**Kick-off: six-axis handling robot with a fork, on a floor track**

System integrators keep asking us for one machine that moves crates between shelves, machines and conveyors along an aisle. They want a six-axis industrial robot arm that carries a fork and travels on a floor track. Each buyer fits it to a single customer's hall, and many will later change the tool. We plan for 60 a year.

What it has to do:
- Payload 50 kg at the tool flange, fork included. Crates weigh up to 35 kg and are 500 mm wide and 400 mm deep, lifted from below.
- Wrist centre at least 1,900 mm out from the arm's upright axis. It serves both sides of the aisle and both ends, so the arm turns through a full circle.
- Track stroke at least 1,900 mm, at 0.5 m/s or more. The three main axes reach 150°/s on short moves.
- Crates return to the same place within ±0.5 mm.

What it has to fit:
- Tool flange to ISO 9409-1-100-6-M8.
- For other tools: 24 V, at least four signals and air at 6 bar, available on the arm.
- Supply 400 V three-phase, 10 kW. The control cabinet stands beside the track and is a separate project.
- Floor space for the track and its moving cables: 3.8 x 1.6 m, on concrete that may be drilled.
- Whole machine below 2,000 kg, cabinet excluded.

Conditions: indoors, 5 to 40 °C, with dust and oil mist. ISO 10218-1 applies. Every main axis and the track need mechanical end stops, the arm must hold its load when power fails, and a trapped person must be freed without drive power.

We have machining, gear cutting, sheet-metal, welding and assembly in house. Outside we can call on foundries, forges, moulders, extruders, printers, platers, heat treaters and electronics assemblers.

---

**What the crate does to the arm**

The fork weighs 10.7 kg (a 2.7 kg plate and two 4.0 kg tines), which leaves 39 kg of the 50. I place that load at mid-tine, 262 mm from the flange. The flange is 210 mm from the wrist centre, so the load acts at 0.472 m: 39 x 9.81 x 0.472 = 181 N m. Fork and hand add about 55, so axes 4 and 5 must hold about 236 N m.

With everything stretched out level, I estimate 1,087 N m at axis 3 and 3,488 N m at axis 2. Both remain estimates until the castings are weighed.

**A bed that stays under two tonnes**

A 60 mm bed plate on the floor would weigh 3.3 x 0.98 x 0.06 x 7,850 = 1,520 kg, most of the allowance. Instead a 12 mm deck lies on two 100 x 200 x 5 box beams joined by four ties. The seats for rails and rack are ground after welding and stress relief, because welding would pull finished seats out of line. An emergency stop at full reach would tip a loose bed, so sixteen M16 anchors have to hold it; their pull is still to be worked out for each hall's concrete.

Two size 35 rails stand 740 mm apart, with four blocks on each. The carriage is a 60 mm steel plate.

For the drive I compare a ball screw with a rack. A screw's whirling speed falls with the square of its length, so a longer site means a new drive. A rack is butted on in lengths, so I take module 4 with a 20-tooth pinion. The motor gives 28.4 N m x 10 x 0.9 / 0.0424 m = 6,000 N. About 1,130 kg moves, and 1.2 m/s² takes 1,360 N.

**Reach without a balancer**

The shoulder sets axis 2 at 170 mm from axis 1. The lower arm is 1,000 mm long, and the wrist lies 985 mm ahead of axis 3 and 160 mm above it. Reach is 170 + 1,000 + 998 = 2,168 mm.

A balancer would relieve axis 2, but it would fill the space behind the shoulder that swings through the aisle. I leave it out and use the same 4.4 kW motor on the track, axis 1 and axis 2. The price is a thin margin on axis 2.

**Where the wrist motors go**

Two 4.8 kg motors at the wrist would add 2 x 4.8 x 9.81 x 0.985 = 93 N m to axis 3 and use up its margin to the rated 1,170 N m. All three wrist motors therefore sit behind the elbow. Axis 4 drives the forearm there. A 30 mm tube shaft drives axis 5, and a 12 mm shaft inside it drives axis 6.

That inner shaft is 1,041 mm long. Held only at its ends it would whirl near 1,350 rpm, and axis 6 needs 360/6 x 81 = 4,860 rpm. Four small bearings inside the tube cut it into spans of about 330 mm. A warm aluminium forearm outgrows the steel shafts by about 0.3 mm, so the shafts are fixed at the wrist and float at the elbow.

**Torque, axis by axis**

| Axis | Asked, N m | Rated / peak, N m | Source |
|---|---|---|---|
| 1 | swing only | 3,000 / 7,500 | 28.4 x 121 x 0.9 = 3,093 |
| 2 | 3,488 | 3,550 / 8,900 | 28.4 x 139 x 0.9 = 3,553 |
| 3 | 1,087 | 1,170 / 2,940 | 11.5 x 129.8 x 0.9 = 1,343 |
| 4 | 236 | 250 / 740 | 4.1 x 74.5 x 0.9 = 275 |
| 5 | 236 | 260 / 780 | 4.1 x 81 x 0.9 = 299 |
| 6 | 67, all load on one tine | 190 / 570 | 4.1 x 81 x 0.9 = 299 |

All six reducers are bought cycloidal units with their own main bearings, so each sits in its casting on a pilot and a bolt circle. The hand also runs on a ball bearing in its far cheek. The reducers of axes 1 and 3 are hollow for the harness. On axis 3, twelve M10 at 22 kN hold the case by friction: 12 x 22,000 x 0.10 x 0.1165 = 3,076 N m, only 5% above the peak. Tightening scatters by more, so a pin must be added.

The motor brakes hold the arm without power: 43 x 139 = 5,980 N m on axis 2 and 16 x 129.8 = 2,080 N m on axis 3. Those of the wrist hold at least 8 x 74.5 = 596 N m.

**A full turn that still ends at a stop**

On axis 1 the dog and the lug it strikes cover 44° between them, so a fixed lug would leave only 316°. I let the lug ride on a slider that moves 24° each way in a groove in the base. The axis then turns ±180° and meets its stop 2° later.

A 30 x 3 steel tube lies at each end of the groove. It must bear the drive's peak, 7,500 / 0.21 = 36 kN. At top speed and full reach, 4.1 kJ should fold it by 55 mm at about 75 kN. It is then replaced through a window in the shoulder's skirt. Axes 2 and 3 have steel dogs and polyurethane buffers, and the track has buffers at both ends.

**Castings, gears and plates at 60 a year**

Base, shoulder, lower arm, elbow, forearm and the two wrist housings are hollow, with seats facing several ways. Cored sand castings give that shape at this volume without metal dies. They need walls that feed toward risers, and 3 mm of stock on most machined faces. Base, shoulder and lower arm are ductile iron for stiffness. The castings from the elbow outward are A356 aluminium, since mass there loads axes 2 and 3. The two seats of axis 5 in each wrist casting are finished in one set-up, because they must line up.

Spur gears are 16MnCr5, hobbed, case-hardened and ground. Mitre gears are bought and set with shims or a ground ring. Sheet covers and brackets are laser-cut or sawn. The tines are 20 mm steel, 485 mm long and 350 mm apart, and so reach under the crate's full depth.

**Cables through two turning joints**

The trunk runs in an energy chain of 200 mm radius beside the track, each line in its own bay. The arm's harness rises through axis 1 in a 65 mm liner, loops past axis 2 from an outrigger, passes through axis 3 and ends at the elbow's motors and a box on top. The box offers 24 V, six signals and air. Nothing electrical enters the forearm, so the integrator leads tool lines along its outside.

**Putting it together and keeping it running**

The bed comes first, then rails, rack and carriage. Shoulder, axis 1 reducer and base are joined from below and set on the carriage. Axis 2 and its motor, the lower arm and the elbow follow. Wrist body and long shafts are built on a bench and slide in with the forearm, then the hand, elbow motors, harness and fork go on. Each reducer's grease room has plugs. Eight brake release buttons sit on the base's connector plate: one for each axis of the arm, one for the track and one that enables the others. Without a button of its own, the track's brake would hold the carriage against a trapped person with 43 x 10 / 0.0424 = 10,100 N.

**Check against the brief**

- Payload 50 kg: to be tested. Axis 2 has only 2% in hand at full reach, and axis 4 about 6%. If the weighed castings use that up, stronger motors are needed.
- Crate of 35 kg, 500 x 400 mm: to be tested with the payload; the fork leaves 39 kg and reaches under the full 400 mm.
- Reach: met, 2,168 mm against 1,900. Full circle: met, ±180°.
- Track: met, 2,100 mm stroke against 1,900 and 0.6 m/s against 0.5.
- 150°/s: to be tested. The motors allow 178°/s, but the reducer supplier must agree the speeds of axes 1, 2 and 4.
- ±0.5 mm: to be tested.
- Flange: met, six M8 on 100 mm, 63 mm recess and 8 mm dowel. Tool services: met, at the elbow and not at the flange.
- Supply: 400 V met; 10 kW not shown. The motors are rated at 19.5 kW together, so the controller must cap their draw, which is to be measured.
- Floor space: met, 3.43 x 1.43 m of 3.8 x 1.6 with the chain at its furthest.
- Mass: met, 1,700 to 1,800 kg of 2,000 by estimate.
- Dust, oil mist and temperature: seals and floating bearings are provided; to be tested.
- End stops: provided on axes 1 to 3 and the track; to be tested, as the crush tube rests on calculation only. The 20 mm buffers of axes 2 and 3 have no sum yet. If axis 2 brings about as much energy as axis 1, its buffer sees over 4,100 / 0.02 = 205 kN. Axis 3 brings less. Both energies and longer stops must be worked out.
- Holding the load without power: met, as each brake above exceeds the torque asked in the table.
- Freeing a trapped person: to be tested. The buttons release the arm's six brakes and the track's on 24 V, without drive power. The rails then resist with about 1,130 x 9.81 x 0.01 = 111 N. Motor and gearbox add 2 x 10 / 0.0424 = 472 N, if they drag with 2 N m at the motor's shaft, which I assume. That makes about 580 N, a push for two people. Whether the 1,130 kg can really be pushed away by hand has to be measured on the first machine, before anyone works beside it. Releasing axis 2 or 3 lets the arm sink, so it must be slung first.
- ISO 10218-1: to be tested, after a risk assessment that covers the cabinet's safety functions.

Three more weak spots remain. The six M8 at the wrist's flange hold 6 x 13,750 x 0.10 x 0.059 = 490 N m by friction, against axis 4's peak of 740, so the 8 mm pin there must take the rest, 250 / 0.059 = 4,240 N. Whether the aluminium bears that has to be worked out. Over the rack, only the controller stops axis 2, at about 125° of its 135°; a mechanical stop must be added. The reducers' steps and bolt circles must be confirmed before patterns are made. The model still has the unconfirmed ones.

design.py (build123d, millimetres) builds the pieces and their assembly, and ends with product, the parts list, where each made piece names the folder of its shop programs. Its other words: bodies: what moves as one, the first standing still; joins: how the copies of a body hold; joints: a tree, each at 0 in the pose drawn; stops: copies that meet at the end of a range; couples: gears, screws, belts and cables; followers: pushed along until they touch; order: each copy with the way it comes from, and how far; show: about six seconds of the product at work; stands: false if it is held, hung or bolted down; mounted: what a wall, door or bench holds; pushed: stays until it is moved on; carries: the load of its use; yearly: how many are made in a year; spec: the ratings, loads, sizes and flows of such a product; drives: what moves each axis; tools: tool points with their payload; harnesses: wires and cables with their ends, holds and runs, cut to length; tolerances: datums, sizes and fits that matter, by piece. Part 1 of 6:

FILE: design.py
"""Six-axis 50 kg handling robot with a fork, on a rack-driven floor track.

Each link is drawn in its own frame: x forward, y to the robot's left, z up.
"""
import math
from bisect import bisect
from functools import cache
from itertools import accumulate
from typing import NamedTuple

from build123d import *


# ---------------------------------------------------------------- kinds of feature

WAYS = {"+X": (1, 0, 0), "-X": (-1, 0, 0), "+Y": (0, 1, 0), "-Y": (0, -1, 0), "+Z": (0, 0, 1), "-Z": (0, 0, -1)}
PITCH = {3: 0.5, 4: 0.7, 5: 0.8, 6: 1, 8: 1.25, 10: 1.5, 12: 1.75, 16: 2, 20: 2.5}  # ISO 261
CLEAR = {3: 3.4, 4: 4.5, 5: 5.5, 6: 6.6, 8: 9, 10: 11, 12: 13.5, 16: 17.5, 20: 22}  # ISO 273
HEAD = {3: 5.5, 4: 7, 5: 8.5, 6: 10, 8: 13, 10: 16, 12: 18, 16: 24, 20: 30}  # ISO 4762
SOCKET = {3: 2.5, 4: 3, 5: 4, 6: 5, 8: 6, 10: 8, 12: 10, 16: 14, 20: 17}
SINK = {4: 8, 5: 10, 6: 11, 8: 15, 10: 18, 12: 20, 16: 26, 20: 33}  # DIN 974
STOCK = 3  # on the machined faces of castings
LEAD_IN, SKIM = 0.5, 0.4  # SKIM: on a cast face that is only ground
EDGE, CAST_EDGE = 0.4, 1  # cut and cast edges that a hand meets are broken by so much
PLAY = 0.04  # comes off a spigot
TIGHT, BEARING_FIT = 0.02, 0.01  # press fits
SLIP, DIAMOND_OFF = 0.03, 0.06  # over a dowel, and what comes off a diamond pin's head
SPOT = [(0, 0)]
ZERO = ("ream to the floor", 4, 5)  # a hole on each side of a joint: a two-pin gauge enters both only at the axis's zero


class Holes(NamedTuple):
    """Like holes in a face whose z points out of the metal. kind: clear, plain, tap, tap through, ream, ream to the floor or ream through."""
    face: Plane
    spots: list
    kind: str
    size: float
    depth: float
    sunk: float = 0
    chamfer: float = 0


class Servo(NamedTuple):
    """An AC servo: its flange lies on z = 0 and its shaft points to -z."""
    frame: float
    pilot: float
    circle: float
    screw: int
    flange: float
    shaft: float
    reach: float
    seat: float
    stator: float
    brake: float
    cap: float
    cap_d: float
    rotor: float
    key: tuple
    end_screw: int
    plug: int = 23


class Reducer(NamedTuple):
    """A cycloidal reducer: its output face lies on z = 0 and its input is on +z."""
    carrier: float
    length: float
    spigot: float
    flange: float
    nose: float
    front: float
    back: float
    tail: float
    bore: float
    case_spots: tuple
    case_screw: int
    out_spots: tuple
    out_screw: int
    face_ring: float = 0


class Gear(NamedTuple):
    module: float
    teeth: int
    width: float

    @property
    def radius(self):
        return self.module * self.teeth / 2

    @property
    def tip(self):
        return self.radius + self.module


class Pan(NamedTuple):
    """Folded sheet: a floor on z = 0, by its outside sizes, with walls of these heights."""
    length: float
    width: float
    t: float
    walls: dict
    holes: list


def facing(way, x=0, y=0, z=0, turn=0):
    plane = Plane((x, y, z), x_dir=(0, 1, 0) if "X" in way else (1, 0, 0), z_dir=WAYS[way])
    return Plane(plane.location * Rot(0, 0, turn))


def polar(r, angle):
    return r * math.cos(math.radians(angle)), r * math.sin(math.radians(angle))


def ring(d, count, start=0):
    return tuple(polar(d / 2, start + 360 * k / count) for k in range(count))


def grid(xs, ys):
    return [(x, y) for x in xs for y in ys]


def both(v, centre=0):
    return centre - v, centre + v


def down(plane, z, spots, *how):
    """Holes that start at height z over a plane and run toward -z."""
    return Holes(plane.offset(z), list(spots), *how)


def up(plane, z, spots, *how):
    """Holes that start at height z over a plane and run toward +z."""
    return Holes(Plane(plane.offset(z).origin, plane.x_dir, -plane.z_dir), [(u, -v) for u, v in spots], *how)


def radial(d, z, angle, *how, about=Plane.XY):
    """A hole from the skin of a cylinder about a plane's z toward its axis."""
    return Holes(Plane(about.location * Plane((*polar(d / 2, angle), z), x_dir=(0, 0, 1), z_dir=(*polar(1, angle), 0)).location), SPOT, *how)


XY, GEAR_SIDE = Plane.XY, facing("+Y")

# ---------------------------------------------------------------- axes and pose

FOOT_Z = 400
SHOULDER_X, SHOULDER_Z = 170, 620
ARM_LENGTH = 1000
ARM_Y = -160  # the lower arm's inner face
ELBOW_RISE = 160
FOREARM_LENGTH = 985
FLANGE_X = 210
LEAN, DROOP = 2, 56
TILT_UP = LEAN + DROOP
RECESS = 5  # a carrier's pilot in its link
SWINGS = {1: both(180), 2: (-90, 135), 3: (-180, 70)}  # the main axes' ranges from their zeros
RUN_OUT = 2  # degrees from the end of a range to its buffer

# ---------------------------------------------------------------- bought drives

# DIN 6885 keys: width, height, length, depth in the shaft and form (A has round ends, B square ones)
KEY_12, KEY_10, KEY_8, KEY_6, KEY_6_SHORT = (12, 8, 56, 5, "A"), (10, 8, 32, 5, "A"), (8, 5, 18, 3, "A"), (6, 6, 28, 3.5, "A"), (6, 6, 18, 3.5, "A")
KEY_4 = (4, 4, 12, 2.5, "B")
LARGE = Servo(frame=180, pilot=114.3, circle=200, screw=12, flange=18, shaft=35, reach=70, seat=40, stator=122, brake=166, cap=210, cap_d=112, rotor=108, key=KEY_10, end_screw=8, plug=40)
MEDIUM = Servo(frame=130, pilot=110, circle=145, screw=8, flange=12, shaft=22, reach=55, seat=22, stator=130, brake=176, cap=210, cap_d=84, rotor=76, key=KEY_6_SHORT, end_screw=6)
SMALL = Servo(frame=100, pilot=95, circle=115, screw=8, flange=10, shaft=19, reach=55, seat=36, stator=98, brake=140, cap=170, cap_d=72, rotor=54, key=KEY_6, end_screw=6)
PILOT_LENGTH = 6
FLUTE, FLUTE_PITCH = (5, 1.5), 0.12  # three run along each flat of a stator: width and depth, and their pitch as a share of the frame

# Reducers, sizes 320C, 380N, C45 and 100C, and two gearheads, sizes 42 and 25, whose input shafts run in bearings of their own
# Outside diameters and ratios are those of these sizes; steps, lengths and bolt circles are to be checked with the supplier
RV1 = Reducer(carrier=340, length=102, spigot=390, flange=440, nose=12, front=45, back=85, tail=100, bore=121, case_spots=ring(415, 16, 11.25), case_screw=12, out_spots=ring(280, 12, 15), out_screw=16, face_ring=160)
RV2 = Reducer(carrier=222, length=131, spigot=252, flange=295, nose=8, front=35, back=75, tail=90, bore=58, case_spots=ring(276, 16, 11.25), case_screw=12, out_spots=ring(180, 12, 15), out_screw=16, face_ring=112)
RV3 = Reducer(carrier=180, length=112, spigot=210, flange=250, nose=8, front=65, back=90, tail=105, bore=95, case_spots=ring(233, 12, 15), case_screw=10, out_spots=ring(125, 8, 22.5), out_screw=12, face_ring=102)
RV4 = Reducer(carrier=170, length=72, spigot=199, flange=252, nose=8, front=25, back=50, tail=65, bore=77, case_spots=ring(233, 12, 15), case_screw=10, out_spots=ring(116, 8, 22.5), out_screw=12, face_ring=93)
RV5 = Reducer(carrier=118, length=62, spigot=136, flange=159, nose=8, front=30, back=50, tail=60, bore=44, case_spots=ring(147, 16, 11.25), case_screw=6, out_spots=tuple(polar(48.5, 28 * k) for k in range(-4, 5)), out_screw=10)
RV6 = Reducer(carrier=94, length=56, spigot=113, flange=133, nose=4, front=18, back=38, tail=48, bore=20, case_spots=ring(123, 20, 9), case_screw=5, out_spots=ring(79, 12, 15), out_screw=6)
# At a friction of only 0.10 the screws hold 980 N m on the carrier of axis 5, 880 on its case and 615 on the case of axis 6. Pins keep the zeros through a crash
CARRIER5_PIN, CASE6_PIN = [polar(48.5, 132)], [(61.5, 0)]

# Centre gears of the hollow reducers, ordered to length: bore, neck, flange, pilot, screw spots, screw
SUN_LARGE = (96, 120, 150, 115, ring(132, 6), 8)
SUN_SMALL = (64, 76, 108, 78, ring(92, 6), 5)
HOLLOW_SHAFT = (79, 94, 120, 85, ring(104, 6), 5)  # the input of axis 3, which runs in two bearings of the reducer's own
SUN1_FACE, SUN3_FACE, SUN4_FACE = 131, 123, 189

# Gears
PINION1, WHEEL1 = Gear(2.5, 30, 41), Gear(2.5, 102, 30)
PINION3, WHEEL3 = Gear(2, 35, 23), Gear(2, 77, 20)
PINION4, WHEEL4 = Gear(2, 38, 17), Gear(2, 77, 18)
WHEEL5, WHEEL5_HUB, WHEEL5_BORE = WHEEL4._replace(width=12), (54, 19.5), (-5, 14)  # its hub: diameter and end; its bore: from and to
PINION4_LENGTH = SMALL.seat + 1
SPUR = Gear(1.5, 32, 14)
MITRE5, MITRE6 = Gear(2.5, 28, 13), Gear(2, 20, 9)
MITRE5_HUB, MITRE6_HUB = (30, 42, 32, 61), (12, 26, 15, 30)  # bore, hub, front and back from the apex
BACKLASH = 0.06  # of the module

# Bearings and lip seals: bore, outside, width
B6006, B16010, B6002, B6201, B6801 = (30, 55, 13), (50, 80, 10), (15, 32, 9), (12, 32, 10), (12, 21, 5)
B6818, B6810 = (90, 115, 13), (50, 65, 7)
SEAL1, SEAL3, SEAL5, CHEEK_SEAL = (85, 110, 12), (55, 75, 8), (35, 47, 7), (50, 80, 7)
TUBE1_D, TUBE3_D, TUBE_WALL = B6818[0], 60, 5  # the cable tubes slide into their seats, that of axis 1 also into its bearing, and are stepped down for their seals
END_COVER = (60, 8)  # shuts the grease room of axis 2

# Harness clamps, by their bores
CLAMP, CLAMP_SPOTS = (72, 30, 52), grid(both(28), [0])
CLAMP_HOLES = down(XY, CLAMP[2], CLAMP_SPOTS, "clear", 6, CLAMP[2], 7)
GLAND_BORE = 7.2
CLAMP_BORES = {"base": 33, "arm": 36, "elbow": 42, "track": 21}
CLIP, CLIP_BORE, CLIP_X = (24, 10, 8), 4.5, 7
CLIP_HOLE = down(XY, CLIP[2], [(-4, 0)], "clear", 4, CLIP[2])

# ---------------------------------------------------------------- track, in the frame of the floor

TRACK_X, TRACK_Y, GAUGE = 230, -15, 740
BED_LENGTH, RAIL_LENGTH, RACK_LENGTH = 3300, 3040, 3000
# Each seat is milled out of its bar, which leaves a shoulder for rail or rack. Both are ground once the welded bed is stress-relieved and straightened
RAIL_Z, SEAT_T, SEAT_BAR = 285, 20.5, 25
SEAT_RELIEF, WHEEL_PAST = (3, 1), 0.5  # a groove between seat and shoulder, width and depth, and how far the wheel runs into it
RAIL_PITCH, RACK_SCREW_PITCH = 80, 125
RAIL_SEAT, RACK_SEAT = (19 * RAIL_PITCH, -30, 30), (12 * RACK_SCREW_PITCH, -15, 25)  # one of two lengths, and from and to across
DECK_Z, DECK_T, DECK_WIDTH, DECK_Y = RAIL_Z - SEAT_T, 12, 980, -50
BEAM, TIE = (100, 200, 5), (100, 100, 4)  # width, height, wall
BEAM_Z, BEAM_LENGTH = DECK_Z - DECK_T - BEAM[1], BED_LENGTH - 40
TIE_XS = (-1500, -500, 500, 1500)
SHOE, SHOE_OUT = (160, 160, 20), 20  # they reach out from under the beams, where a spanner gets at feet and anchors
SHOE_HOLES = down(XY, 0, [(0, 55)], "tap through", 16, SHOE[2])
SHOE_ANCHORS = down(XY, 0, grid(both(52), [55]), "plain", 25, SHOE[2])  # an emergency stop at full reach would tip a loose bed; a rod may stray by 4.5
ANCHOR_TOP, ANCHOR_WASHER = BEAM_Z + 26, (17, 40, 6)
RAIL_YS = both(GAUGE / 2, TRACK_Y)
RAIL_WIDTH, RAIL_HEIGHT, BLOCK_HEIGHT = 34, 29, 55  # ISO 12090 size 35
RAIL_SPOTS = grid([RAIL_PITCH * (k - 18.5) for k in range(38)], [0])
RAIL_HOLES = down(XY, RAIL_HEIGHT, RAIL_SPOTS, "clear", 8, RAIL_HEIGHT, 12)
RAIL_SEAT_HOLES = down(XY, 0, [(x - RAIL_SEAT[0] / 2, y) for x, y in RAIL_SPOTS if x > 0], "tap through", 8, SEAT_T)  # the drill's point goes on into the deck
RACK_Y, RACK_SIDE, RACK_BACK, HELIX = 215, 39, 12, 19.528
TRACK_PINION, TRACK_BACKLASH = Gear(4, 20, 41), 0.05
RACK_PITCH = math.pi * TRACK_PINION.module / math.cos(math.radians(HELIX))
TRACK_RADIUS = RACK_PITCH * TRACK_PINION.teeth / math.tau
RACK_LINE = RACK_BACK - RACK_SIDE + TRACK_PINION.module
RACK_SPOTS = grid([RACK_SCREW_PITCH * (k - 11.5) for k in range(24)], [0])
RACK_HOLES = down(XY, RACK_SIDE, RACK_SPOTS, "clear", 8, RACK_SIDE, 9)
RACK_PIN_HOLES = down(XY, RACK_SIDE, grid(both(RACK_SPOTS[-1][0] + 30), [0]), "plain", 7.7, RACK_SIDE)  # as the rack is sold
RACK_SEAT_HOLES = down(XY, 0, [(x - RACK_SEAT[0] / 2, y) for x, y in RACK_SPOTS if x > 0], "tap", 8, 14)
STOP, STOP_X, STOP_Y = (40, 200, 70), 1220, -65
BUFFER_D, BUFFER_LENGTH, BUFFER_Z = 40, 50, 42
STOP_HOLES = [down(XY, STOP[2], grid([0], both(70)), "clear", 12, STOP[2], 12), down(facing("+X", z=BUFFER_Z), STOP[0] / 2, SPOT, "tap", 10, 20),
              down(facing("+X", z=STOP[2] - 16), STOP[0] / 2, grid(both(50), [0]), "plain", 9, STOP[0])]
DECK_WINDOWS = down(XY, 0, grid(both(875), both(145, -35 - DECK_Y)), "plain", 30, DECK_T)
DECK_HOLES = down(XY, 0, grid(both(STOP_X), both(70, STOP_Y - DECK_Y)), "tap through", 12, DECK_T)

CARRIAGE, CARRIAGE_X, CARRIAGE_Y = (790, 970, 60), 90, 60
BLOCK_XS = [CARRIAGE_X + 232 * (k - 1.5) for k in range(4)]
BLOCK_SPOTS, NIPPLE_X = grid(both(36), both(25)), 76
NOTCH, NOTCH_XS = (110, 70, 15), [(a + b) / 2 for a, b in zip(BLOCK_XS, BLOCK_XS[1:])]
STRIKER = (150, 170, 60)
STRIKER_HOLES = down(XY, 0, grid((-55, 0, 55), [0]), "tap", 12, 22)
# Each end of the striker carries two more buffers. They meet the stop block at both sides of its own buffer, and at the same moment
STRIKER_BUFFER_D, STRIKER_BUFFER_Y, STRIKER_BUFFER_Z = 50, 60, DECK_Z + BUFFER_Z - (FOOT_Z - CARRIAGE[2])
STRIKER_STUDS = [down(facing(way, z=STRIKER_BUFFER_Z), STRIKER[0] / 2, grid(both(STRIKER_BUFFER_Y), [0]), "tap", 10, 20) for way in ("-X", "+X")]
OVERTRAVEL = 25  # from each end of the driven stroke to its buffer; the blocks stay on the rails for 28 more
HALF_TRAVEL = STOP_X - STOP[0] / 2 - BUFFER_LENGTH - STRIKER[0] / 2 - OVERTRAVEL
TRAVEL = both(HALF_TRAVEL, TRACK_X - CARRIAGE_X)
DRIVE_X, DRIVE_Y = 390, RACK_Y + RACK_LINE - TRACK_RADIUS
GEARBOX_PILOT, GEARBOX_AXIS, GEARBOX_NECK, GEARBOX_SHAFT = 130, 200, 225, 40
TRACK_HUB = (60, 59)  # the pinion's hub and whole length
MESH_SLIDE = 0.5  # the gearbox slides so far each way in its seat, across the rack, to set the backlash
GEARBOX_SEAT_CORNER, GEARBOX_RELIEF = 60, GEARBOX_PILOT + 8
GEARBOX_HOLES = down(XY, 15, ring(185, 4, 45), "clear", 10, 15)
GEARBOX_MOTOR = facing("-Y", y=-GEARBOX_NECK, z=GEARBOX_AXIS)
FOOT_SPOTS = grid(both(235), both(175)) + grid(both(175), both(235))
FOOT_DOWELS = [(212, 212), (-212, -212)]
# The trunk crosses the track's travel in an energy chain. Its lower run lies in a trough, and the links' stops carry the upper one, 1150 at its longest
CHAIN_X, CHAIN_Y, CHAIN_RADIUS, CHAIN_PITCH, CHAIN_LINKS = 440, 730, 200, 56, 33
CHAIN_INSIDE, CHAIN_HEIGHT, CHAIN_PLATE, CHAIN_BAR, DIVIDER = (175, 32), 54, 6, (16, 6), 2.8
# Each line lies in a bay of its own, between dividers: their diameters, from the track outward
BAYS = {"track encoder": 6, "track power": 16, "air": 6, "base earth": 4.8, "socket earth": 4.8, "axis 1": 16, "axis 2": 16, "axis 3": 12, "wrist": 19, "tool": 7.5, "encoders": 15}
BAY_ROOM = (CHAIN_INSIDE[0] + DIVIDER - sum(BAYS.values())) / len(BAYS)
BAY_WALLS = list(accumulate((d + BAY_ROOM for d in BAYS.values()), initial=-(CHAIN_INSIDE[0] + DIVIDER) / 2))
BAY_CENTRES = {name: (a + b) / 2 for name, a, b in zip(BAYS, BAY_WALLS, BAY_WALLS[1:])}
CHAIN_END, CHAIN_NOSE = (232, 60, CHAIN_HEIGHT), 60  # an end's block, and its middle from the first pivot
CHAIN_END_HOLES = down(XY, CHAIN_HEIGHT, grid(both(108), both(12)), "clear", 6, CHAIN_HEIGHT, 12)
CHAIN_LOWER, CHAIN_UPPER = both(sum(TRAVEL) / 4, (CHAIN_LINKS * CHAIN_PITCH - math.pi * CHAIN_RADIUS) / 2)
CHAIN_ARM, CHAIN_ARM_FACE = (390, 80, 15), facing("+Z", CHAIN_X, 660, turn=90)
CHAIN_HEAD = facing("+Z", CHAIN_Y - CHAIN_ARM_FACE.origin.Y, 0, CHAIN_ARM[2])
CHAIN_ARM_HOLES = [down(XY, CHAIN_ARM[2], grid((-175, -135), both(24)), "clear", 10, CHAIN_ARM[2]), down(CHAIN_HEAD, 0, CHAIN_END_HOLES.spots, "tap through", 6, CHAIN_ARM[2])]
TRACK_CLAMPS = [facing("+Z", 320, 10), facing("+Z", 270, 360, turn=10)]
APRON_Y, APRON_DROP, APRON_WIDTH = CARRIAGE_Y + CARRIAGE[1] / 2, 90, 100
APRON_XS = (-340, 70, 340)
CARRIAGE_HOLES = {
    "blocks": down(XY, 0, [(x + u, y + v) for y in RAIL_YS for x in BLOCK_XS for u, v in BLOCK_SPOTS], "clear", 8, CARRIAGE[2], 10, LEAD_IN),
    "foot": down(XY, 0, FOOT_SPOTS, "tap", 20, 33),
    "dowel": down(XY, 0, FOOT_DOWELS[:1], "ream to the floor", 12 - TIGHT, 16),
    "diamond pin": down(XY, 0, FOOT_DOWELS[1:], "ream to the floor", 12 + SLIP, 16),
    "gearbox": down(XY, 0, [(DRIVE_X + u, DRIVE_Y + v) for u, v in GEARBOX_HOLES.spots], "tap", 10, 20),
    "striker": down(XY, 0, [(CARRIAGE_X + u, STOP_Y) for u, _ in STRIKER_HOLES.spots], "clear", 12, CARRIAGE[2], 13, LEAD_IN),
    "eyes": down(XY, 0, grid(both(282, CARRIAGE_X), [-318]) + grid(both(340, CARRIAGE_X), [430]), "tap", 12, 22, 0, LEAD_IN),
    "apron": up(XY, -CARRIAGE[2], [(CARRIAGE_X + x, APRON_Y - 20) for x in APRON_XS], "tap", 6, 12),
    "chain arm": down(CHAIN_ARM_FACE, 0, CHAIN_ARM_HOLES[0].spots, "tap", 10, 20),
    **{f"clamp {k}": down(face, 0, CLAMP_SPOTS, "tap", 6, 12) for k, face in enumerate(TRACK_CLAMPS)},
    "wiper": down(facing("-X", CARRIAGE_X - CARRIAGE[0] / 2, TRACK_Y, -42), 0, grid((-300, -190, -80, 80, 190, 300), [0]), "tap", 10, 15, 0, LEAD_IN),
}

BRACKET, BRACKET_LENGTH, BRACKET_Z = (60, 20), 210, 208
FLAG, FLAG_X, FLAG_DROP = (120, 20, 30), 69, 6
SWITCH, SWITCH_Y, SWITCH_HEIGHT, HOOD_X = (100, 40, 28), 590, 100, -435
# At each end of the stroke the flag is still 12 short of a switch's head. It trips it in the overtravel, and keeps it covered on the buffer
SWITCH_XS = [CARRIAGE_X + FLAG_X + end + s * (FLAG[0] / 2 + OVERTRAVEL) for s, end in zip((-1, 1), TRAVEL)]
BRACKET_Y = RAIL_YS[1] + (BEAM[0] + BRACKET_LENGTH) / 2
SWITCH_HOLES = down(XY, SWITCH[2], grid(both(20), [0]), "clear", 6, SWITCH[2], 9)
BRACKET_HOLES = [down(XY, BRACKET[1], places, "tap", d, 12) for places, d in (([(SWITCH_Y - BRACKET_Y, u) for u, _ in SWITCH_HOLES.spots], 6), (CLIP_HOLE.spots, 4), ([(-40, 0)], 6))]  # switch, clip, earth
FLAG_HOLES = up(XY, 0, grid(both(40), [0]), "tap", 6, 12)

# ---------------------------------------------------------------- base and shoulder, from the middle of the foot

FOOT_T, FOOT_HALF, FOOT_LOBE = 40, 262, 292
DRUM_FOOT, DRUM_R, DRUM_TOP, DRUM_WALL, DRUM_ROOF = 258, 245, 298, 11, 264
RIB_ANGLES, RIB_ROWS = (45, 135, 225, 315), ((20, 273, 46), (DRUM_TOP - 6, 254, 38))  # height, radius, width
AXIS1 = XY.offset(290)
NECK_Y, BOX_Y, BOX, BOX_Z = -272, -447, (300, 190), 138
BOX_FACE = facing("-Y", y=NECK_Y, z=BOX_Z)
BOX_SPOTS = grid(both(136), both(81))
PLATE_SPOTS = grid(both(70), both(85))
TUBE1_SPOTS, DRAIN1 = ring(114, 4, 45), [(-56, 0)]
OUTLET, OUTLET_BOSS, DRAIN_FITTING = facing("-X", -DRUM_FOOT, 0, 150), (30, 20), 24  # a hose brings the old grease of axis 1 out here
NECK_RECESS = (30, 38, 14)
# The stop of axis 1, under the skirt: a dog takes a slider along a groove in the base, so that the axis has its whole turn
SLIDER_R, SLIDER_GROOVE, GROOVE_CORNER = 210, (44, 28), 5.5
SLIDER_T, SLIDER_HALF = 31, 22  # it reaches under the reducer's case, which keeps it in its groove
SLIDER_LUG, SLIDER_LUG_HALF, SLIDER_TOP = (197, 228), 6, 50
SLIDER_WIDTH, SLIDER_FLOOR = SLIDER_GROOVE[0] - 1, facing("+Z", z=DRUM_TOP - SLIDER_GROOVE[1], turn=180)
SLIDER_BUFFER = (40, 29, 12)
SLIDER_ENDS = [Plane((*polar(SLIDER_R, s * SLIDER_HALF), SLIDER_T / 2), (*polar(1, s * SLIDER_HALF), 0), (*polar(s, s * SLIDER_HALF + 90), 0)) for s in (-1, 1)]
DOG1_RS, DOG1_HALF, DOG1_T, DOG1_SPOTS = (195.5, 228), 16, 30, [RV1.case_spots[k] for k in (0, -1)]
DOG1_HOLES = down(XY, DOG1_T, DOG1_SPOTS, "clear", 12, DOG1_T, 20)
DOG1_PIN = (16, 50)  # two of these take the blow off the dog's screws; they are reamed with the reducer's flange
DOG1_PINS = down(XY, DOG1_T, [polar(math.hypot(*DOG1_SPOTS[0]), a) for a in both(3.75)], "ream through", DOG1_PIN[0] + SLIP, DOG1_T)
SLIDER_SWING = DOG1_HALF + SLIDER_LUG_HALF + RUN_OUT
# A soft steel tube lies at each end of the groove. It bears the drive's peak, 36 kN. Struck at top speed and full reach (4.1 kJ with the rotor), it folds at about 75 kN by 55 of a possible 66, and is changed
CRUSH_TUBE, CRUSH_HALF = (30, 3), 14  # diameter and wall; its ends are mitred to lie on radial faces
CRUSH_LENGTH = 2 * polar(SLIDER_R, CRUSH_HALF)[1]
CRUSH_ANGLE = SLIDER_SWING + SLIDER_HALF + math.degrees(math.asin(SLIDER_BUFFER[2] / (SLIDER_R - CRUSH_TUBE[0] / 2))) + CRUSH_HALF
GROOVE_HALF = CRUSH_ANGLE + CRUSH_HALF
ZERO1_ANGLE = 5
BASE_HOLES = {
    "outlet": down(OUTLET, 0, SPOT, "tap through", 10, OUTLET_BOSS[1]),
    "earth": down(facing("-X", -BOX[0] / 2, NECK_Y + 24, 120), 0, SPOT, "tap", 6, 12),
    "zero": radial(2 * DRUM_R + 3, DRUM_TOP - 10, ZERO1_ANGLE, *ZERO),
    "foot": down(XY, FOOT_T, FOOT_SPOTS, "clear", 20, FOOT_T, 18),
    "dowels": up(XY, 0, FOOT_DOWELS, "ream to the floor", 12 + SLIP, 14.5),
    "carrier": up(XY, DRUM_ROOF, RV1.out_spots, "clear", 16, AXIS1.origin.Z - DRUM_ROOF),
    "tube": up(XY, DRUM_ROOF, TUBE1_SPOTS, "tap", 8, 16),
    "grease": up(XY, DRUM_ROOF, DRAIN1, "tap through", 10, AXIS1.origin.Z - DRUM_ROOF),
    "box": down(BOX_FACE, 0, BOX_SPOTS, "tap", 8, 16),
}
BOX_DEPTH, BOX_WALL, BOX_RIM = NECK_Y - BOX_Y, 5, 12
BOX_LUG, BOX_LUGS = (12, 20), grid(both(BOX[0] / 2 - 25), both(40))  # the casting is clamped on these in the mill
SHELF_Z, SHELF_DROP, SHELF_XS = 76, 21, both(25)  # the bracket of the harness's first clamp
BOX_HOLES = {
    "base": down(BOX_FACE, BOX_RIM, BOX_SPOTS, "clear", 8, BOX_RIM),
    "plate": down(BOX_FACE, BOX_DEPTH, PLATE_SPOTS, "tap", 5, 12),
    "shelf": down(BOX_FACE, BOX_RIM, grid(SHELF_XS, [SHELF_Z - SHELF_DROP - BOX_Z]), "tap through", 5, BOX_RIM),
}

SKIRT_Z, RIM_Z, DOME_Z, ROOF_Z = 302, 415, 470, 456
MOTOR1_ANGLE = 135
MOTOR1 = facing("+Z", *polar(PINION1.radius + WHEEL1.radius, MOTOR1_ANGLE), 490, turn=MOTOR1_ANGLE)
AXIS2 = facing("+Y", SHOULDER_X, ARM_Y - RECESS, SHOULDER_Z)
MOTOR2 = facing("+Y", SHOULDER_X, 35, SHOULDER_Z, turn=45)
BARREL = ((186, 10), (183, 90), (162, 195))  # radius, distance from the output face
LUG_ANGLES, LUG_RS, LUG_Z = (76, 112), (260, 269), 370  # the two lugs end in one plane, for the casting to stand on in the mill
LUG_WALL, LUG_CORE, LUG_MOUTH = 16, (36, 56), (76, 60, 226)  # each lug is cored from inside the skirt: the pocket's floor, and its mouth with the radius there
FEED_RIB = (60, 134, 88, 175)  # under the barrel's crown, from its riser to the reducer's flange: width, radius, from and to
PAD = (32, 80, 6)  # these pads and the arm's plate cover spare tapped seats, for the stops that a site adds to narrow a range
PAD_HOLES = down(XY, PAD[2], grid([0], both(26)), "clear", 5, PAD[2])
LUGS = [Plane((*polar(r, a), LUG_Z), x_dir=(*polar(1, a + 90), 0), z_dir=(*polar(1, a), 0)) for r, a in zip(LUG_RS, LUG_ANGLES)]
DOME_CLAMP_R, DOME_ANGLE = 112, 222
DOME_CLAMP, RIM_CLAMP = facing("+Z", *polar(DOME_CLAMP_R, DOME_ANGLE), DOME_Z, turn=DOME_ANGLE - 90), facing("+Z", -178, -186, RIM_Z + 15, turn=155)
# An outrigger on the rim's pad starts the loop of axis 2 beyond the lower arm, and keeps it above the track motor's plug.
# The harness is tied flat on it, so that the arm can lie back over it, down into its buffer
OUTRIGGER, OUTRIGGER_REACH, OUTRIGGER_SKEW = (76, 240, 6), 200, 25
OUTRIGGER_HEAD = facing("+Z", 0, (OUTRIGGER[1] - CLAMP[1]) / 2, OUTRIGGER[2])
OUTRIGGER_FOOT = facing("+Z", 0, OUTRIGGER_HEAD.origin.Y - OUTRIGGER_REACH, turn=-OUTRIGGER_SKEW)
OUTRIGGER_TIE, BUNDLE_R = OUTRIGGER_FOOT.origin.Y + 34, 13
OUTRIGGER_HOLES = {"foot": down(OUTRIGGER_FOOT, OUTRIGGER[2], CLAMP_SPOTS, "clear", 6, OUTRIGGER[2]), "clamp": down(OUTRIGGER_HEAD, 0, CLAMP_SPOTS, "tap through", 6, OUTRIGGER[2]),
                   "tie": down(XY, OUTRIGGER[2], grid(both(BUNDLE_R), [OUTRIGGER_TIE]), "plain", 8, OUTRIGGER[2])}
RATING_PLATE, RATING_FACE = (84, 64, 1.5), Plane(Pos(SHOULDER_X, -98, SHOULDER_Z) * Rot(0, 52, 0) * Pos(0, 0, 187) * Rot(0, 0, 90))
ZERO_MARK = (44, 10, 1.5)
ZERO_MARKS = [Plane(Pos(0, y) * Rot(0, 78, 0) * Pos(0, 0, 188)) for y in (ARM_Y + 13, ARM_Y - 8)]  # from axis 2: on the shoulder and on the arm
ZERO2_ANGLE, ZERO_RIB = 12, (12, 48, 4)
ZERO1 = radial(2 * (DRUM_R + ZERO_RIB[2]), SKIRT_Z + 14, ZERO1_ANGLE, *ZERO)
# The stops of axes 2 and 3: a dog, let into the lower arm, meets a buffer at each end of its way
DOG, DOG_SUNK, DOG_RS = (70, 55, 40), 10, {2: 222, 3: 165}
DOG_HOLES = down(XY, DOG[2], grid(both(20), [0]), "clear", 10, DOG[2], 11)
BUFFERS = {2: (50, 25, 20), 3: (50, 15, 20)}
STOP_SIDE, STOP_LUG = DOG[0] / 2 + BUFFERS[2][2], 36
STOPS2 = [(s, facing("-Y", SHOULDER_X, ARM_Y + RECESS, SHOULDER_Z, turn=-end - s * RUN_OUT)) for s, end in zip((-1, 1), SWINGS[2])]
# A bevel is cast in the rim's edge, where the lower arm's flank comes down as it runs into the forward buffer
RIM_RELIEF, RIM_RELIEF_ANGLE, RIM_RELIEF_SLOPE = (84, 44, 12), -50, 55
RIM_RELIEF_FACE = Plane(Rot(0, 0, RIM_RELIEF_ANGLE) * Pos(DRUM_R - 6, 0, RIM_Z - 13) * Rot(0, RIM_RELIEF_SLOPE, 0) * Rot(0, 0, 90))
RIM_SPOTS, RIM_SINK = [RV1.case_spots[k] for k in (1, 2, 3, 4, 13)], (24, 8)  # the reducer's holes that come out on the rim, in cast pockets
# A window in the skirt: turning axis 1 brings it to the slider and to each crush tube, which lifts out through it
STOP_WINDOW, STOP_COVER, WINDOW_ANGLE = (114, 34), (150, 50, 3), 220
WINDOW_FACE = Plane((*polar(DRUM_R + 2, WINDOW_ANGLE), SKIRT_Z + 1 + STOP_COVER[1] / 2), x_dir=(*polar(1, WINDOW_ANGLE + 90), 0), z_dir=(*polar(1, WINDOW_ANGLE), 0))
STOP_COVER_HOLES = down(XY, STOP_COVER[2], grid(both(66), [0]), "clear", 5, STOP_COVER[2])
# A cowl roofs the cable tube and the harness up to the dome's clamp, which lies on its +x side. Rows: height, front, half width there, corner radius, half width at the clamp
COWL_FACE, COWL_ROWS = facing("+Z", z=DOME_Z, turn=DOME_ANGLE), [(0, -48, 60, 46, 28), (12, -48, 60, 46, 28), (88, 26, 27, 18, 25)]
COWL_END, COWL_WALL, COWL_SLOT, COWL_FOOT = DOME_CLAMP_R - CLAMP[1] / 2 - 1, 2.4, 38, (16, 106, 4)
COWL_HOLES = down(XY, COWL_FOOT[2], grid([70], both(45)), "clear", 5, COWL_FOOT[2])
SHOULDER_HOLES = {
    "stop cover": down(WINDOW_FACE, 0, STOP_COVER_HOLES.spots, "tap", 5, 11),
    "cowl": down(COWL_FACE, 0, COWL_HOLES.spots, "tap through", 5, DOME_Z - ROOF_Z),
    "dome clamp": down(DOME_CLAMP, 0, CLAMP_SPOTS, "tap through", 6, DOME_Z - ROOF_Z),
    "rim clamp": down(RIM_CLAMP, 0, CLAMP_SPOTS, "tap", 6, 12),
    "grease 1": down(XY, DOME_Z, [(-30, -96)], "tap through", 10, DOME_Z - ROOF_Z),
    "grease 2": down(AXIS2, BARREL[2][1], [polar(116, -45), polar(116, 135)], "tap through", 10, 25),
    "case 1": up(AXIS1, RV1.back, [spot for spot in RV1.case_spots if spot not in RIM_SPOTS], "tap", 12, 24),
    "rim": up(AXIS1, RV1.back, RIM_SPOTS, "tap through", 12, RIM_Z - RIM_SINK[1] - AXIS1.origin.Z - RV1.back),
    "motor 1": down(MOTOR1, 0, ring(LARGE.circle, 4, 45), "tap", 12, 20),
    "case 2": up(AXIS2, RV2.back, RV2.case_spots, "tap", 12, 24),
    "motor 2": down(MOTOR2, 0, ring(LARGE.circle, 4, 45), "tap through", 12, 30),
    "zero 1": ZERO1,
    "zero 2": radial(2 * BARREL[0][0], 18, ZERO2_ANGLE, *ZERO, about=AXIS2),
    **{f"pad {k}": down(lug, 0, PAD_HOLES.spots, "tap", 5, 10) for k, lug in enumerate(LUGS)},
}

# ---------------------------------------------------------------- lower arm, from axis 2

ARM_HUB, ARM_HEAD = facing("+Y", y=ARM_Y - RECESS), facing("+Y", y=ARM_Y - RECESS, z=ARM_LENGTH)
HUB, HEAD_END = (186, 105, 230, 30), (128, 80, 150, 25)  # radius, depth, pocket, web
# The reducer of axis 3 reaches into a cup in the head, and the head's web lies under the cup: diameter and depth
HEAD_CUP = (RV3.spigot + 20, 40)
CUP_MOUTH = HEAD_CUP[0] + 6  # so that the cup's wall thickens toward the web, which feeds it
CARRIER3, CUP_FLOOR = ARM_HEAD.offset(-HEAD_CUP[1]), RV3.spigot + 4
ARM_WALL = 9
# Cones inside the hub widen toward risers, and feed the cover's flange and the corners at the shank: places, radius at the web, depth
FEED_CONES = ([polar(178, a) for side in both(90) for a in both(47, side)], 34, 90)
# height, outer face, inner face, half width, fullness
ARM_ROWS = [(40, -254, -166, 170, 7), (140, -264, -165, 155, 5.5), (250, -348, -164, 142, 7), (330, -350, -175, 128, 6), (420, -346, -194, 114, 5),
            (510, -338, -209, 102, 4.5), (700, -312, -198, 98, 4.5), (820, -280, -176, 100, 5), (900, -240, -166, 106, 5), (980, -232, -166, 116, 5)]
COVER_T, HEAD_OPENING = 3, 110
HUB_COVER, HEAD_COVER = (270, ring(250, 6)), (186, ring(168, 4, 45))
STOP_PLATE = (100, 100, 10)
STOP_FACE = facing("+X", 147, -232, 272)
STOP_PLATE_HOLES = down(XY, STOP_PLATE[2], grid(both(24), [0]), "clear", 6, STOP_PLATE[2], 6)
DOG_FACES = [facing("+Y", 0, ARM_Y, z) for z in (DOG_RS[2], ARM_LENGTH - DOG_RS[3])]
DOG_BOSS, DOG_SEAT = (DOG[0] + 24, DOG[1] + 3, 28), (DOG[0] + 0.4, DOG[1] + 15, 6)
TUBE3_SPOTS, ZERO3_ANGLE = ring(78, 4), 20
ARM_CLAMPS = [facing("-Y", 0, -354, 320), facing("-Y", 0, -322, 700)]
ARM_HOLES = {
    **{f"clamp {k}": down(face, 0, CLAMP_SPOTS, "tap through", 6, 22) for k, face in enumerate(ARM_CLAMPS)},
    "hub": up(ARM_HUB, -HUB[3], RV2.out_spots, "clear", 16, HUB[3]),
    "head": up(CARRIER3, -HEAD_END[3], RV3.out_spots, "clear", 12, HEAD_END[3]),
    "tube": up(CARRIER3, -HEAD_END[3], TUBE3_SPOTS, "tap", 5, 12),
    "hub cover": up(ARM_HUB, -HUB[1], HUB_COVER[1], "tap", 5, 11),
    "head cover": up(ARM_HEAD, -HEAD_END[1], HEAD_COVER[1], "tap", 5, 11),
    "stop": down(STOP_FACE, 0, STOP_PLATE_HOLES.spots, "tap", 6, 10),
    **{f"dog {k}": down(face, -DOG_SUNK, DOG_HOLES.spots, "tap through", 10, DOG_BOSS[2] - DOG_SUNK) for k, face in enumerate(DOG_FACES)},
    "zero 2": radial(2 * HUB[0], -3, ZERO2_ANGLE, *ZERO, about=ARM_HUB),
    "zero 3": radial(2 * HEAD_END[0], -3, ZERO3_ANGLE, *ZERO, about=ARM_HEAD),
}

# ---------------------------------------------------------------- elbow, from axis 3

MOTOR3_ANGLE = 220
AXIS3 = facing("+Y", y=CARRIER3.origin.Y, turn=-MOTOR3_ANGLE)
MOTOR3_X, MOTOR3_Z = polar(PINION3.radius + WHEEL3.radius, MOTOR3_ANGLE)
MOTOR3 = facing("+Y", MOTOR3_X, -28, MOTOR3_Z, turn=-MOTOR3_ANGLE)
MOTOR3_FACE = (MEDIUM.frame + 4, MEDIUM.frame + 4, 20)
DRUM_REACH = PINION3.radius + WHEEL3.radius + 70
SEAL3_MOUTH = AXIS3.origin.Y + SUN3_FACE + WHEEL3.width + 3
ELBOW_FRONT, ELBOW_REAR, ELBOW_R = 132, -49, 130
AXIS4 = facing("-X", ELBOW_FRONT + RV4.back, 0, ELBOW_RISE)
MOTOR_PLATE, MOTOR_PLATE_Y = (254, 212, 16), 29
REAR = facing("-X", ELBOW_REAR, 0, ELBOW_RISE)
MOTOR4_SPOT, MOTOR5_SPOT = (polar(PINION4.radius + WHEEL4.radius, a) for a in both(27.5))
SPACER_LENGTH, SPACER_PILOT, SPACER_BORE = 65, B6810[1] + PLAY, 56
MOTOR_PLATE_CORNER = 94  # cut off where it passes the gear case of axis 3
MOTOR_PLATE_SPOTS = [(-76, -74), (-16, 94), (30, -94), (128, 0)]
MOTOR_PLATE_DOWELS = [(-50, -92), (26, 94)]
# x, right, left, under side, top, fullness
ELBOW_ROWS = [(ELBOW_REAR - STOCK, -101, 159, 51, 269, 8), (-20, -101, 159, 50, 271, 8), (30, -103, 155, 40, 278, 5), (90, -108, 143, 16, 287, 3.6), (ELBOW_FRONT - 4, -108, 136, 6, 288, 3.2)]
ELBOW_BOX, ELBOW_BOX_X, ELBOW_BOX_Z = (260, 220, 85), 82, 331
POST_LENGTH, POST_SPOTS = 35, grid((0, 85), both(55))
SERVO_SPOTS = ring(SMALL.circle, 4, 45)
ELBOW_CLAMP = facing("+Y", 30, 168, 190, turn=180)
# From the clamp down to axis 3 the harness lies loose in a guard hose: bore, root and crest, the ribs' pitch, its bend, and its mouth from the clamp
GUARD_HOSE, GUARD_RIB, GUARD_BEND, GUARD_REACH, GUARD_SLANT = (36, 39, CLAMP_BORES["elbow"]), 8, 120, 157, 11
# The stop of axis 3 lies under four screws of the reducer: its band's radii and angles
ELBOW_STOP, ELBOW_STOP_T, ELBOW_STOP_FACE = (RV3.spigot / 2 + 1, 131, -12, 92), BUFFERS[3][1], facing("-Y", y=AXIS3.origin.Y + RV3.front)
ELBOW_STOP_SPOTS = RV3.case_spots[4:8]
ELBOW_STOP_HOLES = down(XY, ELBOW_STOP_T, [tuple(ELBOW_STOP_FACE.to_local_coords(AXIS3.from_local_coords(spot)))[:2] for spot in ELBOW_STOP_SPOTS], "clear", 10, ELBOW_STOP_T, 10)
STOPS3 = [(s, facing("+Z", turn=end + s * RUN_OUT - 90)) for s, end in zip((-1, 1), SWINGS[3])]
ELBOW_HOLES = {
    "clamp": down(ELBOW_CLAMP, 0, CLAMP_SPOTS, "tap", 6, 12),
    "grease": down(GEAR_SIDE, MOTOR3.origin.Y + STOCK, [polar(66, 45)], "tap through", 10, 34),
    "drain": down(Plane(AXIS3.location * facing("+X", z=RV3.back + 45).location), DRUM_REACH, SPOT, "tap through", 10, 11),
    "case 3": up(AXIS3, RV3.back, RV3.case_spots, "tap", 10, 18),
    "motor 3": down(MOTOR3, 0, ring(MEDIUM.circle, 4, 45), "tap", 8, 16),
    "case 4": up(AXIS4, RV4.back, RV4.case_spots, "tap", 10, 18),
    "plate": down(REAR, 0, MOTOR_PLATE_SPOTS, "tap", 8, 16),
    "dowel": down(REAR, 0, MOTOR_PLATE_DOWELS[:1], "ream", 8 - TIGHT, 10),
    "diamond pin": down(REAR, 0, MOTOR_PLATE_DOWELS[1:], "ream", 8 + SLIP, 10),
    "posts": down(XY, ELBOW_BOX_Z - POST_LENGTH, POST_SPOTS, "tap", 6, 12),
    "zero 3": radial(2 * ELBOW_R, -104, ZERO3_ANGLE, *ZERO, about=GEAR_SIDE),
    "zero 4": radial(2 * ELBOW_R + 2, RV4.back + 10, 180, *ZERO, about=AXIS4),
}

MOTOR_PLATE_HOLES = {
    "grease": down(XY, MOTOR_PLATE[2], [(-72, 0), (0, 68)], "tap through", 10, MOTOR_PLATE[2]),
    "housing": down(XY, MOTOR_PLATE[2], MOTOR_PLATE_SPOTS, "clear", 8, MOTOR_PLATE[2], 9),
    "dowels": down(XY, MOTOR_PLATE[2], MOTOR_PLATE_DOWELS, "ream through", 8 + SLIP, MOTOR_PLATE[2]),
    "motors": down(XY, MOTOR_PLATE[2], [(x + u, y + v) for x, y in ((0, 0), MOTOR4_SPOT, MOTOR5_SPOT) for u, v in SERVO_SPOTS], "tap through", 8, MOTOR_PLATE[2]),
}
SPACER_HOLES = down(XY, SPACER_LENGTH, SERVO_SPOTS, "clear", 8, SPACER_LENGTH)
COUPLING_ENDS, COUPLING_SCREW_R = (-21, -71), 14.5  # from the flange of motor 6
SPACER_ACCESS = [down(facing("-Y"), SMALL.frame / 2, [(1 - COUPLING_SCREW_R, SPACER_LENGTH + COUPLING_ENDS[0] - 5)], *how) for how in (("tap", 10, 11), ("plain", 8.5, 32))]  # for the coupling's screw

# ---------------------------------------------------------------- forearm and wrist

FOREARM_ROOT, WRIST_BACK = 240, 140
FOREARM_SPAN = FOREARM_LENGTH - WRIST_BACK - FOREARM_ROOT
FOREARM_LINE = [(90, 25), (87, 120), (79, 250), (69, 380), (64, 500), (68, FOREARM_SPAN + STOCK)]  # radius, distance from the root
HOSE_PADS, HOSE_PAD_WALL = ((385, 73), (530, 71)), 9  # for a tool's hose clips: from the root and from the axis. They are cored from inside
FOREARM_WALL, ROOT_FLANGE, ROOT_PILOT, POCKET_FLOOR, SCOOP_ARC = 8, 25, 96, 60, 50
ROOT_SPOTS = [polar(76, 90 * k + a) for k in range(4) for a in both(11)]
WRIST_SPOTS = [polar(59, side + a) for side in (0, 180) for a in (-22, 0, 22)]
# Faces for the washers: a disc cutter sweeps the floor of each scoop, and a flat drill the wrist's flange
ROOT_GRIP, ROOT_DISC, ROOT_DISC_SPOTS = ROOT_FLANGE - 2, (100, 4), ring(222, 4)
WASHERS = {8: (8.4, 16, 1.6), 10: (10.5, 20, 2)}  # ISO 7089, 300 HV
ROOT_PIN, WRIST_PIN = [polar(70, 45)], [(0, 59)]  # they clock the two joints
SLEEVE_D, SLEEVE_FLANGE = 78, (100, 6)
HUB_LENGTH = FOREARM_ROOT - AXIS4.origin.X
HUB_HOLES = {
    "carrier": down(XY, 0, RV4.out_spots, "clear", 12, HUB_LENGTH, 33),
    "forearm": down(XY, 0, ROOT_SPOTS, "tap", 10, 18),
    "pin": down(XY, 0, ROOT_PIN, "ream", 8 + SLIP, 10),
    "zero": radial(188, -50, 180, *ZERO),
}
FOREARM_HOLES = {
    "root": down(XY, ROOT_GRIP, ROOT_SPOTS, "clear", 10, ROOT_GRIP),
    "root pin": up(XY, 0, ROOT_PIN, "ream", 8 + SLIP, 11),
    "wrist": down(XY, FOREARM_SPAN, WRIST_SPOTS, "tap", 8, 21),
    "pin": down(XY, FOREARM_SPAN, WRIST_PIN, "ream", 8 + SLIP, 10),
}

NOSE_R, NOSE_HALF, NECK_HALF, WRIST_R, WRIST_FLANGE, WRIST_GRIP = 64, 46, 47, 68, 16, 14.4
AXIS5 = facing("-Y", y=-42)
CROSS_X = 4 * SPUR.radius  # the second cross shaft
CARTRIDGE_D, CARTRIDGE_SPIGOT = 76, 46
FRONT_SEAT = 58  # the front cartridge's flange lies inside the cheek, so that the gear room is shut all round
CARTRIDGE_SPOTS = [polar(32, a) for a in (-105, -35, 35, 105)]
CROSS_BEARINGS, SUPPORT_Y, SPUR_Y = (42, 60), 56.5, 78
CHEEK_IN, CHEEK_FLOOR, CHEEK_OUT = 50, 76, 100
AXIS6 = facing("-X", 194)
TILT_FRONT = AXIS6.origin.X - RV6.back
CARRIER6_ROOM = (RV6.carrier + 8, RV6.length + 3)  # machined round the turning carrier: diameter and floor
GEAR_COVER, GEAR_COVER_X = (222, 124, 12), 39
GEAR_COVER_SPOTS = grid((-98, 0, 98), both(52))
WRIST_HOLES = {
    "forearm": down(facing("+X", -WRIST_BACK), WRIST_GRIP, WRIST_SPOTS, "clear", 8, WRIST_GRIP),
    "washers": down(facing("+X", -WRIST_BACK), WRIST_FLANGE, WRIST_SPOTS, "plain", WASHERS[8][1] + 0.5, WRIST_FLANGE - WRIST_GRIP),
    "pin": up(facing("+X", -WRIST_BACK), 0, WRIST_PIN, "ream through", 8 + SLIP, WRIST_FLANGE),
    "zero": down(XY, NOSE_R, [(0, 34)], *ZERO),
    "carrier": down(AXIS5, 0, RV5.out_spots, "tap", RV5.out_screw, 21),
    "carrier pin": down(AXIS5, 0, CARRIER5_PIN, "ream", 8 + SLIP, 10),
    "grease": down(facing("+X"), NOSE_R, SPOT, "tap through", 10, 25, 5),
    "cartridge": down(GEAR_SIDE, NOSE_HALF, CARTRIDGE_SPOTS, "tap through", 5, 14),
}
TILT_FAR, TILT_PLUGS = AXIS5.offset(RV5.front - 4), grid([110], both(12))
TILT_HOLES = {
    "grease": down(TILT_FAR, 0, TILT_PLUGS, "tap", 10, 10),
    "grease way": down(TILT_FAR, 0, TILT_PLUGS, "plain", 6, 52),
    "case 5": down(AXIS5, RV5.front, RV5.case_spots, "tap", 6, 12),
    "case 6": up(AXIS6, RV6.back, RV6.case_spots, "tap", 5, 12),
    "case pin": up(AXIS6, RV6.back, CASE6_PIN, "ream", 5 + SLIP, 8),
    "cartridge": down(GEAR_SIDE, FRONT_SEAT, [(CROSS_X + u, v) for u, v in CARTRIDGE_SPOTS], "tap", 5, 10),
    "idler": down(GEAR_SIDE, CHEEK_FLOOR, [(CROSS_X / 2, 0)], "tap", 6, 17, 4),
    "cover": down(GEAR_SIDE, CHEEK_OUT, [(GEAR_COVER_X + u, v) for u, v in GEAR_COVER_SPOTS], "tap", 5, 12),
    "zero 5": down(XY, GEAR_COVER[1] / 2, [(0, CHEEK_IN + 8)], *ZERO),
    "zero 6": radial(2 * WRIST_R - 2, RV6.back + 5, 180, *ZERO, about=AXIS6),
}
CARTRIDGE_HOLES, FRONT_CARTRIDGE_HOLES = (down(XY, z + 10, CARTRIDGE_SPOTS, "clear", 5, 10, 6) for z in (NOSE_HALF, FRONT_SEAT))
GEAR_COVER_HOLES = down(XY, GEAR_COVER[2], GEAR_COVER_SPOTS, "clear", 5, GEAR_COVER[2], 6)
CAP_D, CAP_T, CAP_ROOM = 168, 22, 14
CAP_HOLES = [down(XY, CAP_T, RV5.case_spots, "clear", 6, CAP_T, 7), down(XY, CAP_T, SPOT, "tap through", 10, CAP_T - CAP_ROOM)]

# Tool flange: ISO 9409-1-100-6-M8
FLANGE_D, FLANGE_T, FLANGE_RECESS = 125, FLANGE_X - AXIS6.origin.X, 63
TOOL_SPOTS, TOOL_DOWEL = ring(100, 6, 30), [(50, 0)]
FLANGE_HOLES = {
    "carrier": down(XY, 0, RV6.out_spots, "clear", 6, FLANGE_T, 7),
    "tool": down(XY, 0, TOOL_SPOTS, "tap", 8, 10),
    "dowel": down(XY, 0, TOOL_DOWEL, "ream", 8, 10),
    "zero": radial(FLANGE_D, -FLANGE_T / 2, 180, *ZERO),
}
FORK_PLATE, TINE_Y, TINE_TOP = (400, 130, 20), 175, 14
TINE, TINE_TIP = (485, 72, 20), 32  # length, depth at the root, thickness
TINE_SCREWS, LOAD_CENTRE = (-14, -58), FORK_PLATE[2] + TINE[0] / 2
FORK_HOLES = {
    "flange": down(XY, FORK_PLATE[2], TOOL_SPOTS, "clear", 8, FORK_PLATE[2], 8, LEAD_IN),
    "spare": down(XY, FORK_PLATE[2], ring(100, 6)[1:], "clear", 8, FORK_PLATE[2], 0, LEAD_IN),
    "dowel": up(XY, 0, TOOL_DOWEL, "ream through", 8, FORK_PLATE[2]),
    "tines": up(XY, 0, grid(both(TINE_Y), [TINE_TOP + v for v in TINE_SCREWS]), "clear", 10, FORK_PLATE[2]),
}
TINE_HOLES = down(facing("-X", z=TINE[2] / 2), 0, grid(TINE_SCREWS, [0]), "tap", 10, 20)

# ---------------------------------------------------------------- sheet metal

PLATE_T = 5
# Heavy-duty housings of sizes 24B and 16B stand upright: place, cut-out and screws' distance
TRUNK_SOCKETS = {"Power socket": ((-105, 0), (36, 110), 130), "Signal socket": ((-18, 0), (36, 83), 103)}
HOUSING_WIDTH, HOUSING_HEIGHT, LEVER_WIDTH, LEVER_REACH = 43, 28, 57, 26  # 30 stay free between the two sockets' levers
TRUNK_HOLES = {name: down(XY, 4, grid(both(16), both(span / 2)), "clear", 4, 4) for name, (_, _, span) in TRUNK_SOCKETS.items()}
KEYPAD_AT, KEYPAD_CUTOUT, KEYPAD_SPOTS = (48, 0), (16, 40), grid([0], both(77))
BUTTON_SPOTS, GUARD = grid([0], [18 * k - 63 for k in range(8)]), (30, 168, 10)  # the buttons lie 6 deep in the guard's finger holes
GUARD_HOLES = [down(XY, GUARD[2], KEYPAD_SPOTS, "clear", 4, GUARD[2]), down(XY, GUARD[2], BUTTON_SPOTS, "plain", 15, GUARD[2])]
BOARD, BOARD_AT = (70, 110, 1.6), (102, 0)
BOARD_SPOTS, CELL_YS = grid(both(30), both(50)), (35, -35)
CONNECTOR_PLATE_HOLES = {
    "box": down(XY, PLATE_T, PLATE_SPOTS, "clear", 5, PLATE_T),
    "sockets": down(XY, PLATE_T, [(x + u, y + v) for name, ((x, y), *_) in TRUNK_SOCKETS.items() for u, v in TRUNK_HOLES[name].spots] + [(KEYPAD_AT[0], v) for _, v in KEYPAD_SPOTS], "tap through", 4, PLATE_T),
    "earth": up(XY, 0, [(-61, -62)], "tap through", 5, PLATE_T),
    "board": down(XY, PLATE_T, [(BOARD_AT[0] + u, BOARD_AT[1] + v) for u, v in BOARD_SPOTS], "tap through", 3, PLATE_T),
}
AIR_FACE = facing("-X", -BOX[0] / 2, NECK_Y - 70, BOX_Z + 40)
BOX_HOLES["air"] = down(AIR_FACE, 0, SPOT, "plain", 14.5, BOX_WALL)

SHEET = 2
CLINCH = (5.4, 0.9, 7.9, 2)  # self-clinching nut M4: shank and body
LID_SPOTS = grid(both(85), [18])
TRAY_SIZE = (ELBOW_BOX[0], ELBOW_BOX[1] - 2 * SHEET)
TRAY_FRONT, TRAY_REAR = (facing(way, x, 0, 42) for way, x in zip(("+X", "-X"), both(-ELBOW_BOX[0] / 2)))
TRAY_SIDE = facing("+Y", 0, TRAY_SIZE[1] / 2, 22)
TOOL_SOCKET_SPOTS, AIR_SPOTS = [(68, 0)], [(-75, 0), (-40, 0), (-5, 0)]
TRAY = Pan(*TRAY_SIZE, SHEET, {"+X": ELBOW_BOX[2] - SHEET - 0.5, "-X": ELBOW_BOX[2] - SHEET - 0.5, "+Y": 40, "-Y": 40}, [
    *(down(facing(way, y=y), 0, [(u, -v if y > 0 else v) for u, v in LID_SPOTS], "plain", CLINCH[0], SHEET) for way, y in zip(("-Y", "+Y"), both(TRAY_SIZE[1] / 2))),
    down(TRAY_FRONT, 0, TOOL_SOCKET_SPOTS, "plain", 20.4, SHEET), down(TRAY_FRONT, 0, AIR_SPOTS, "plain", 14.4, SHEET),
    down(TRAY_REAR, 0, TOOL_SOCKET_SPOTS, "plain", 20.4, SHEET), down(TRAY_SIDE, 0, SPOT, "plain", 14.4, SHEET),
    down(XY, SHEET, [(x - ELBOW_BOX_X, y) for x, y in POST_SPOTS], "clear", 6, SHEET)])
LID = Pan(*ELBOW_BOX[:2], SHEET, {"+Y": ELBOW_BOX[2], "-Y": ELBOW_BOX[2]}, [
    down(facing(way, y=y), 0, [(u, (v - ELBOW_BOX[2]) * math.copysign(1, y)) for u, v in LID_SPOTS], "plain", 5, SHEET) for way, y in zip(("-Y", "+Y"), both(ELBOW_BOX[1] / 2))])
LID_NOTCH = (24, 36)
FLAG_FACE = facing("-Z", FLAG_X, -FLAG_DROP)
APRON = Pan(CARRIAGE[0], APRON_DROP, 4, {"-X": APRON_WIDTH, "+Y": 28}, [
    down(facing("+Y", y=APRON_DROP / 2), 0, grid(APRON_XS, [-20]), "plain", 7, 4),
    down(XY, 4, [(x - NIPPLE_X - CARRIAGE_X, 17) for x in BLOCK_XS[1:]], "plain", 22, 4),  # a grease gun reaches the far blocks through these
    down(FLAG_FACE, 0, FLAG_HOLES.spots, "clear", 6, 4)])
HOOD = Pan(100, 110, SHEET, {"+X": 80, "-X": 80, "-Y": 80}, [down(XY, SHEET, SWITCH_HOLES.spots, "clear", 6, SHEET)])
TROUGH_X, TROUGH_FOOT = 1170, (40, 310, 12)
TROUGH_HEAD = facing("+Z", CHAIN_X + sum(TRAVEL) / 2 - TROUGH_X, 0, 3, turn=90)
TROUGH = Pan(1300, 250, 3, {"+Y": 50, "-Y": 50}, [down(TROUGH_HEAD, 0, CHAIN_END_HOLES.spots, "clear", 6, 3)])
TROUGH_FOOT_HOLES = [down(XY, TROUGH_FOOT[2], places, *how, TROUGH_FOOT[2]) for places, *how in ((grid([0], both(140)), "clear", 10), ([spot[::-1] for spot in CHAIN_END_HOLES.spots], "tap through", 6))]
SHELF = Pan(150, 80, 4, {"-X": SHELF_DROP + 6}, [down(facing("-X", -75, 0, SHELF_DROP), 0, grid(SHELF_XS, [0]), "clear", 5, 4), down(facing("-Z", 55, turn=90), 0, CLAMP_SPOTS, "tap through", 6, 4)])


# ---------------------------------------------------------------- modelling features


def outline(points, plane=XY):
    """A closed sketch; a third number rounds that corner."""
    with BuildSketch(plane) as sketch:
        Polygon(*[p[:2] for p in points], align=None)
        for p in points:
            if len(p) > 2:
                fillet(min(sketch.vertices(), key=lambda v: math.dist((v.X, v.Y), p[:2])), p[2])
    return sketch.sketch


def oblong(plane, length, width, radius=0, at=(0, 0)):
    with BuildSketch(plane) as sketch:
        with Locations(at):
            RectangleRounded(length, width, radius) if radius else Rectangle(length, width)
    return sketch.sketch


def sector(plane, inside, outside, start, end):
    with BuildSketch(plane) as sketch:
        with BuildLine():
            for r in (inside, outside):
                CenterArc((0, 0), r, start, end - start)
            for angle in (start, end):
                Line(polar(inside, angle), polar(outside, angle))
        make_face()
    return sketch.sketch


def square(length, width, radius):
    return [(a * length / 2, b * width / 2, radius) for a, b in ((1, 1), (-1, 1), (-1, -1), (1, -1))]


def broken(points):
    """A profile in which a third number chamfers that corner."""
    out = []
    for before, p, after in zip([points[-1], *points], points, [*points[1:], points[0]]):
        for q in (before, after) if len(p) > 2 else ():
            share = p[2] / math.dist(p[:2], q[:2])
            out.append((p[0] + (q[0] - p[0]) * share, p[1] + (q[1] - p[1]) * share))
        out += [p] * (len(p) == 2)
    return out


def turn(points, plane=XY, mode=Mode.ADD):
    """Revolves (radius, height) points about a plane's z."""
    revolve(outline(points, Plane(plane.origin, plane.x_dir, -plane.y_dir)), Axis(plane.origin, plane.z_dir), mode=mode)
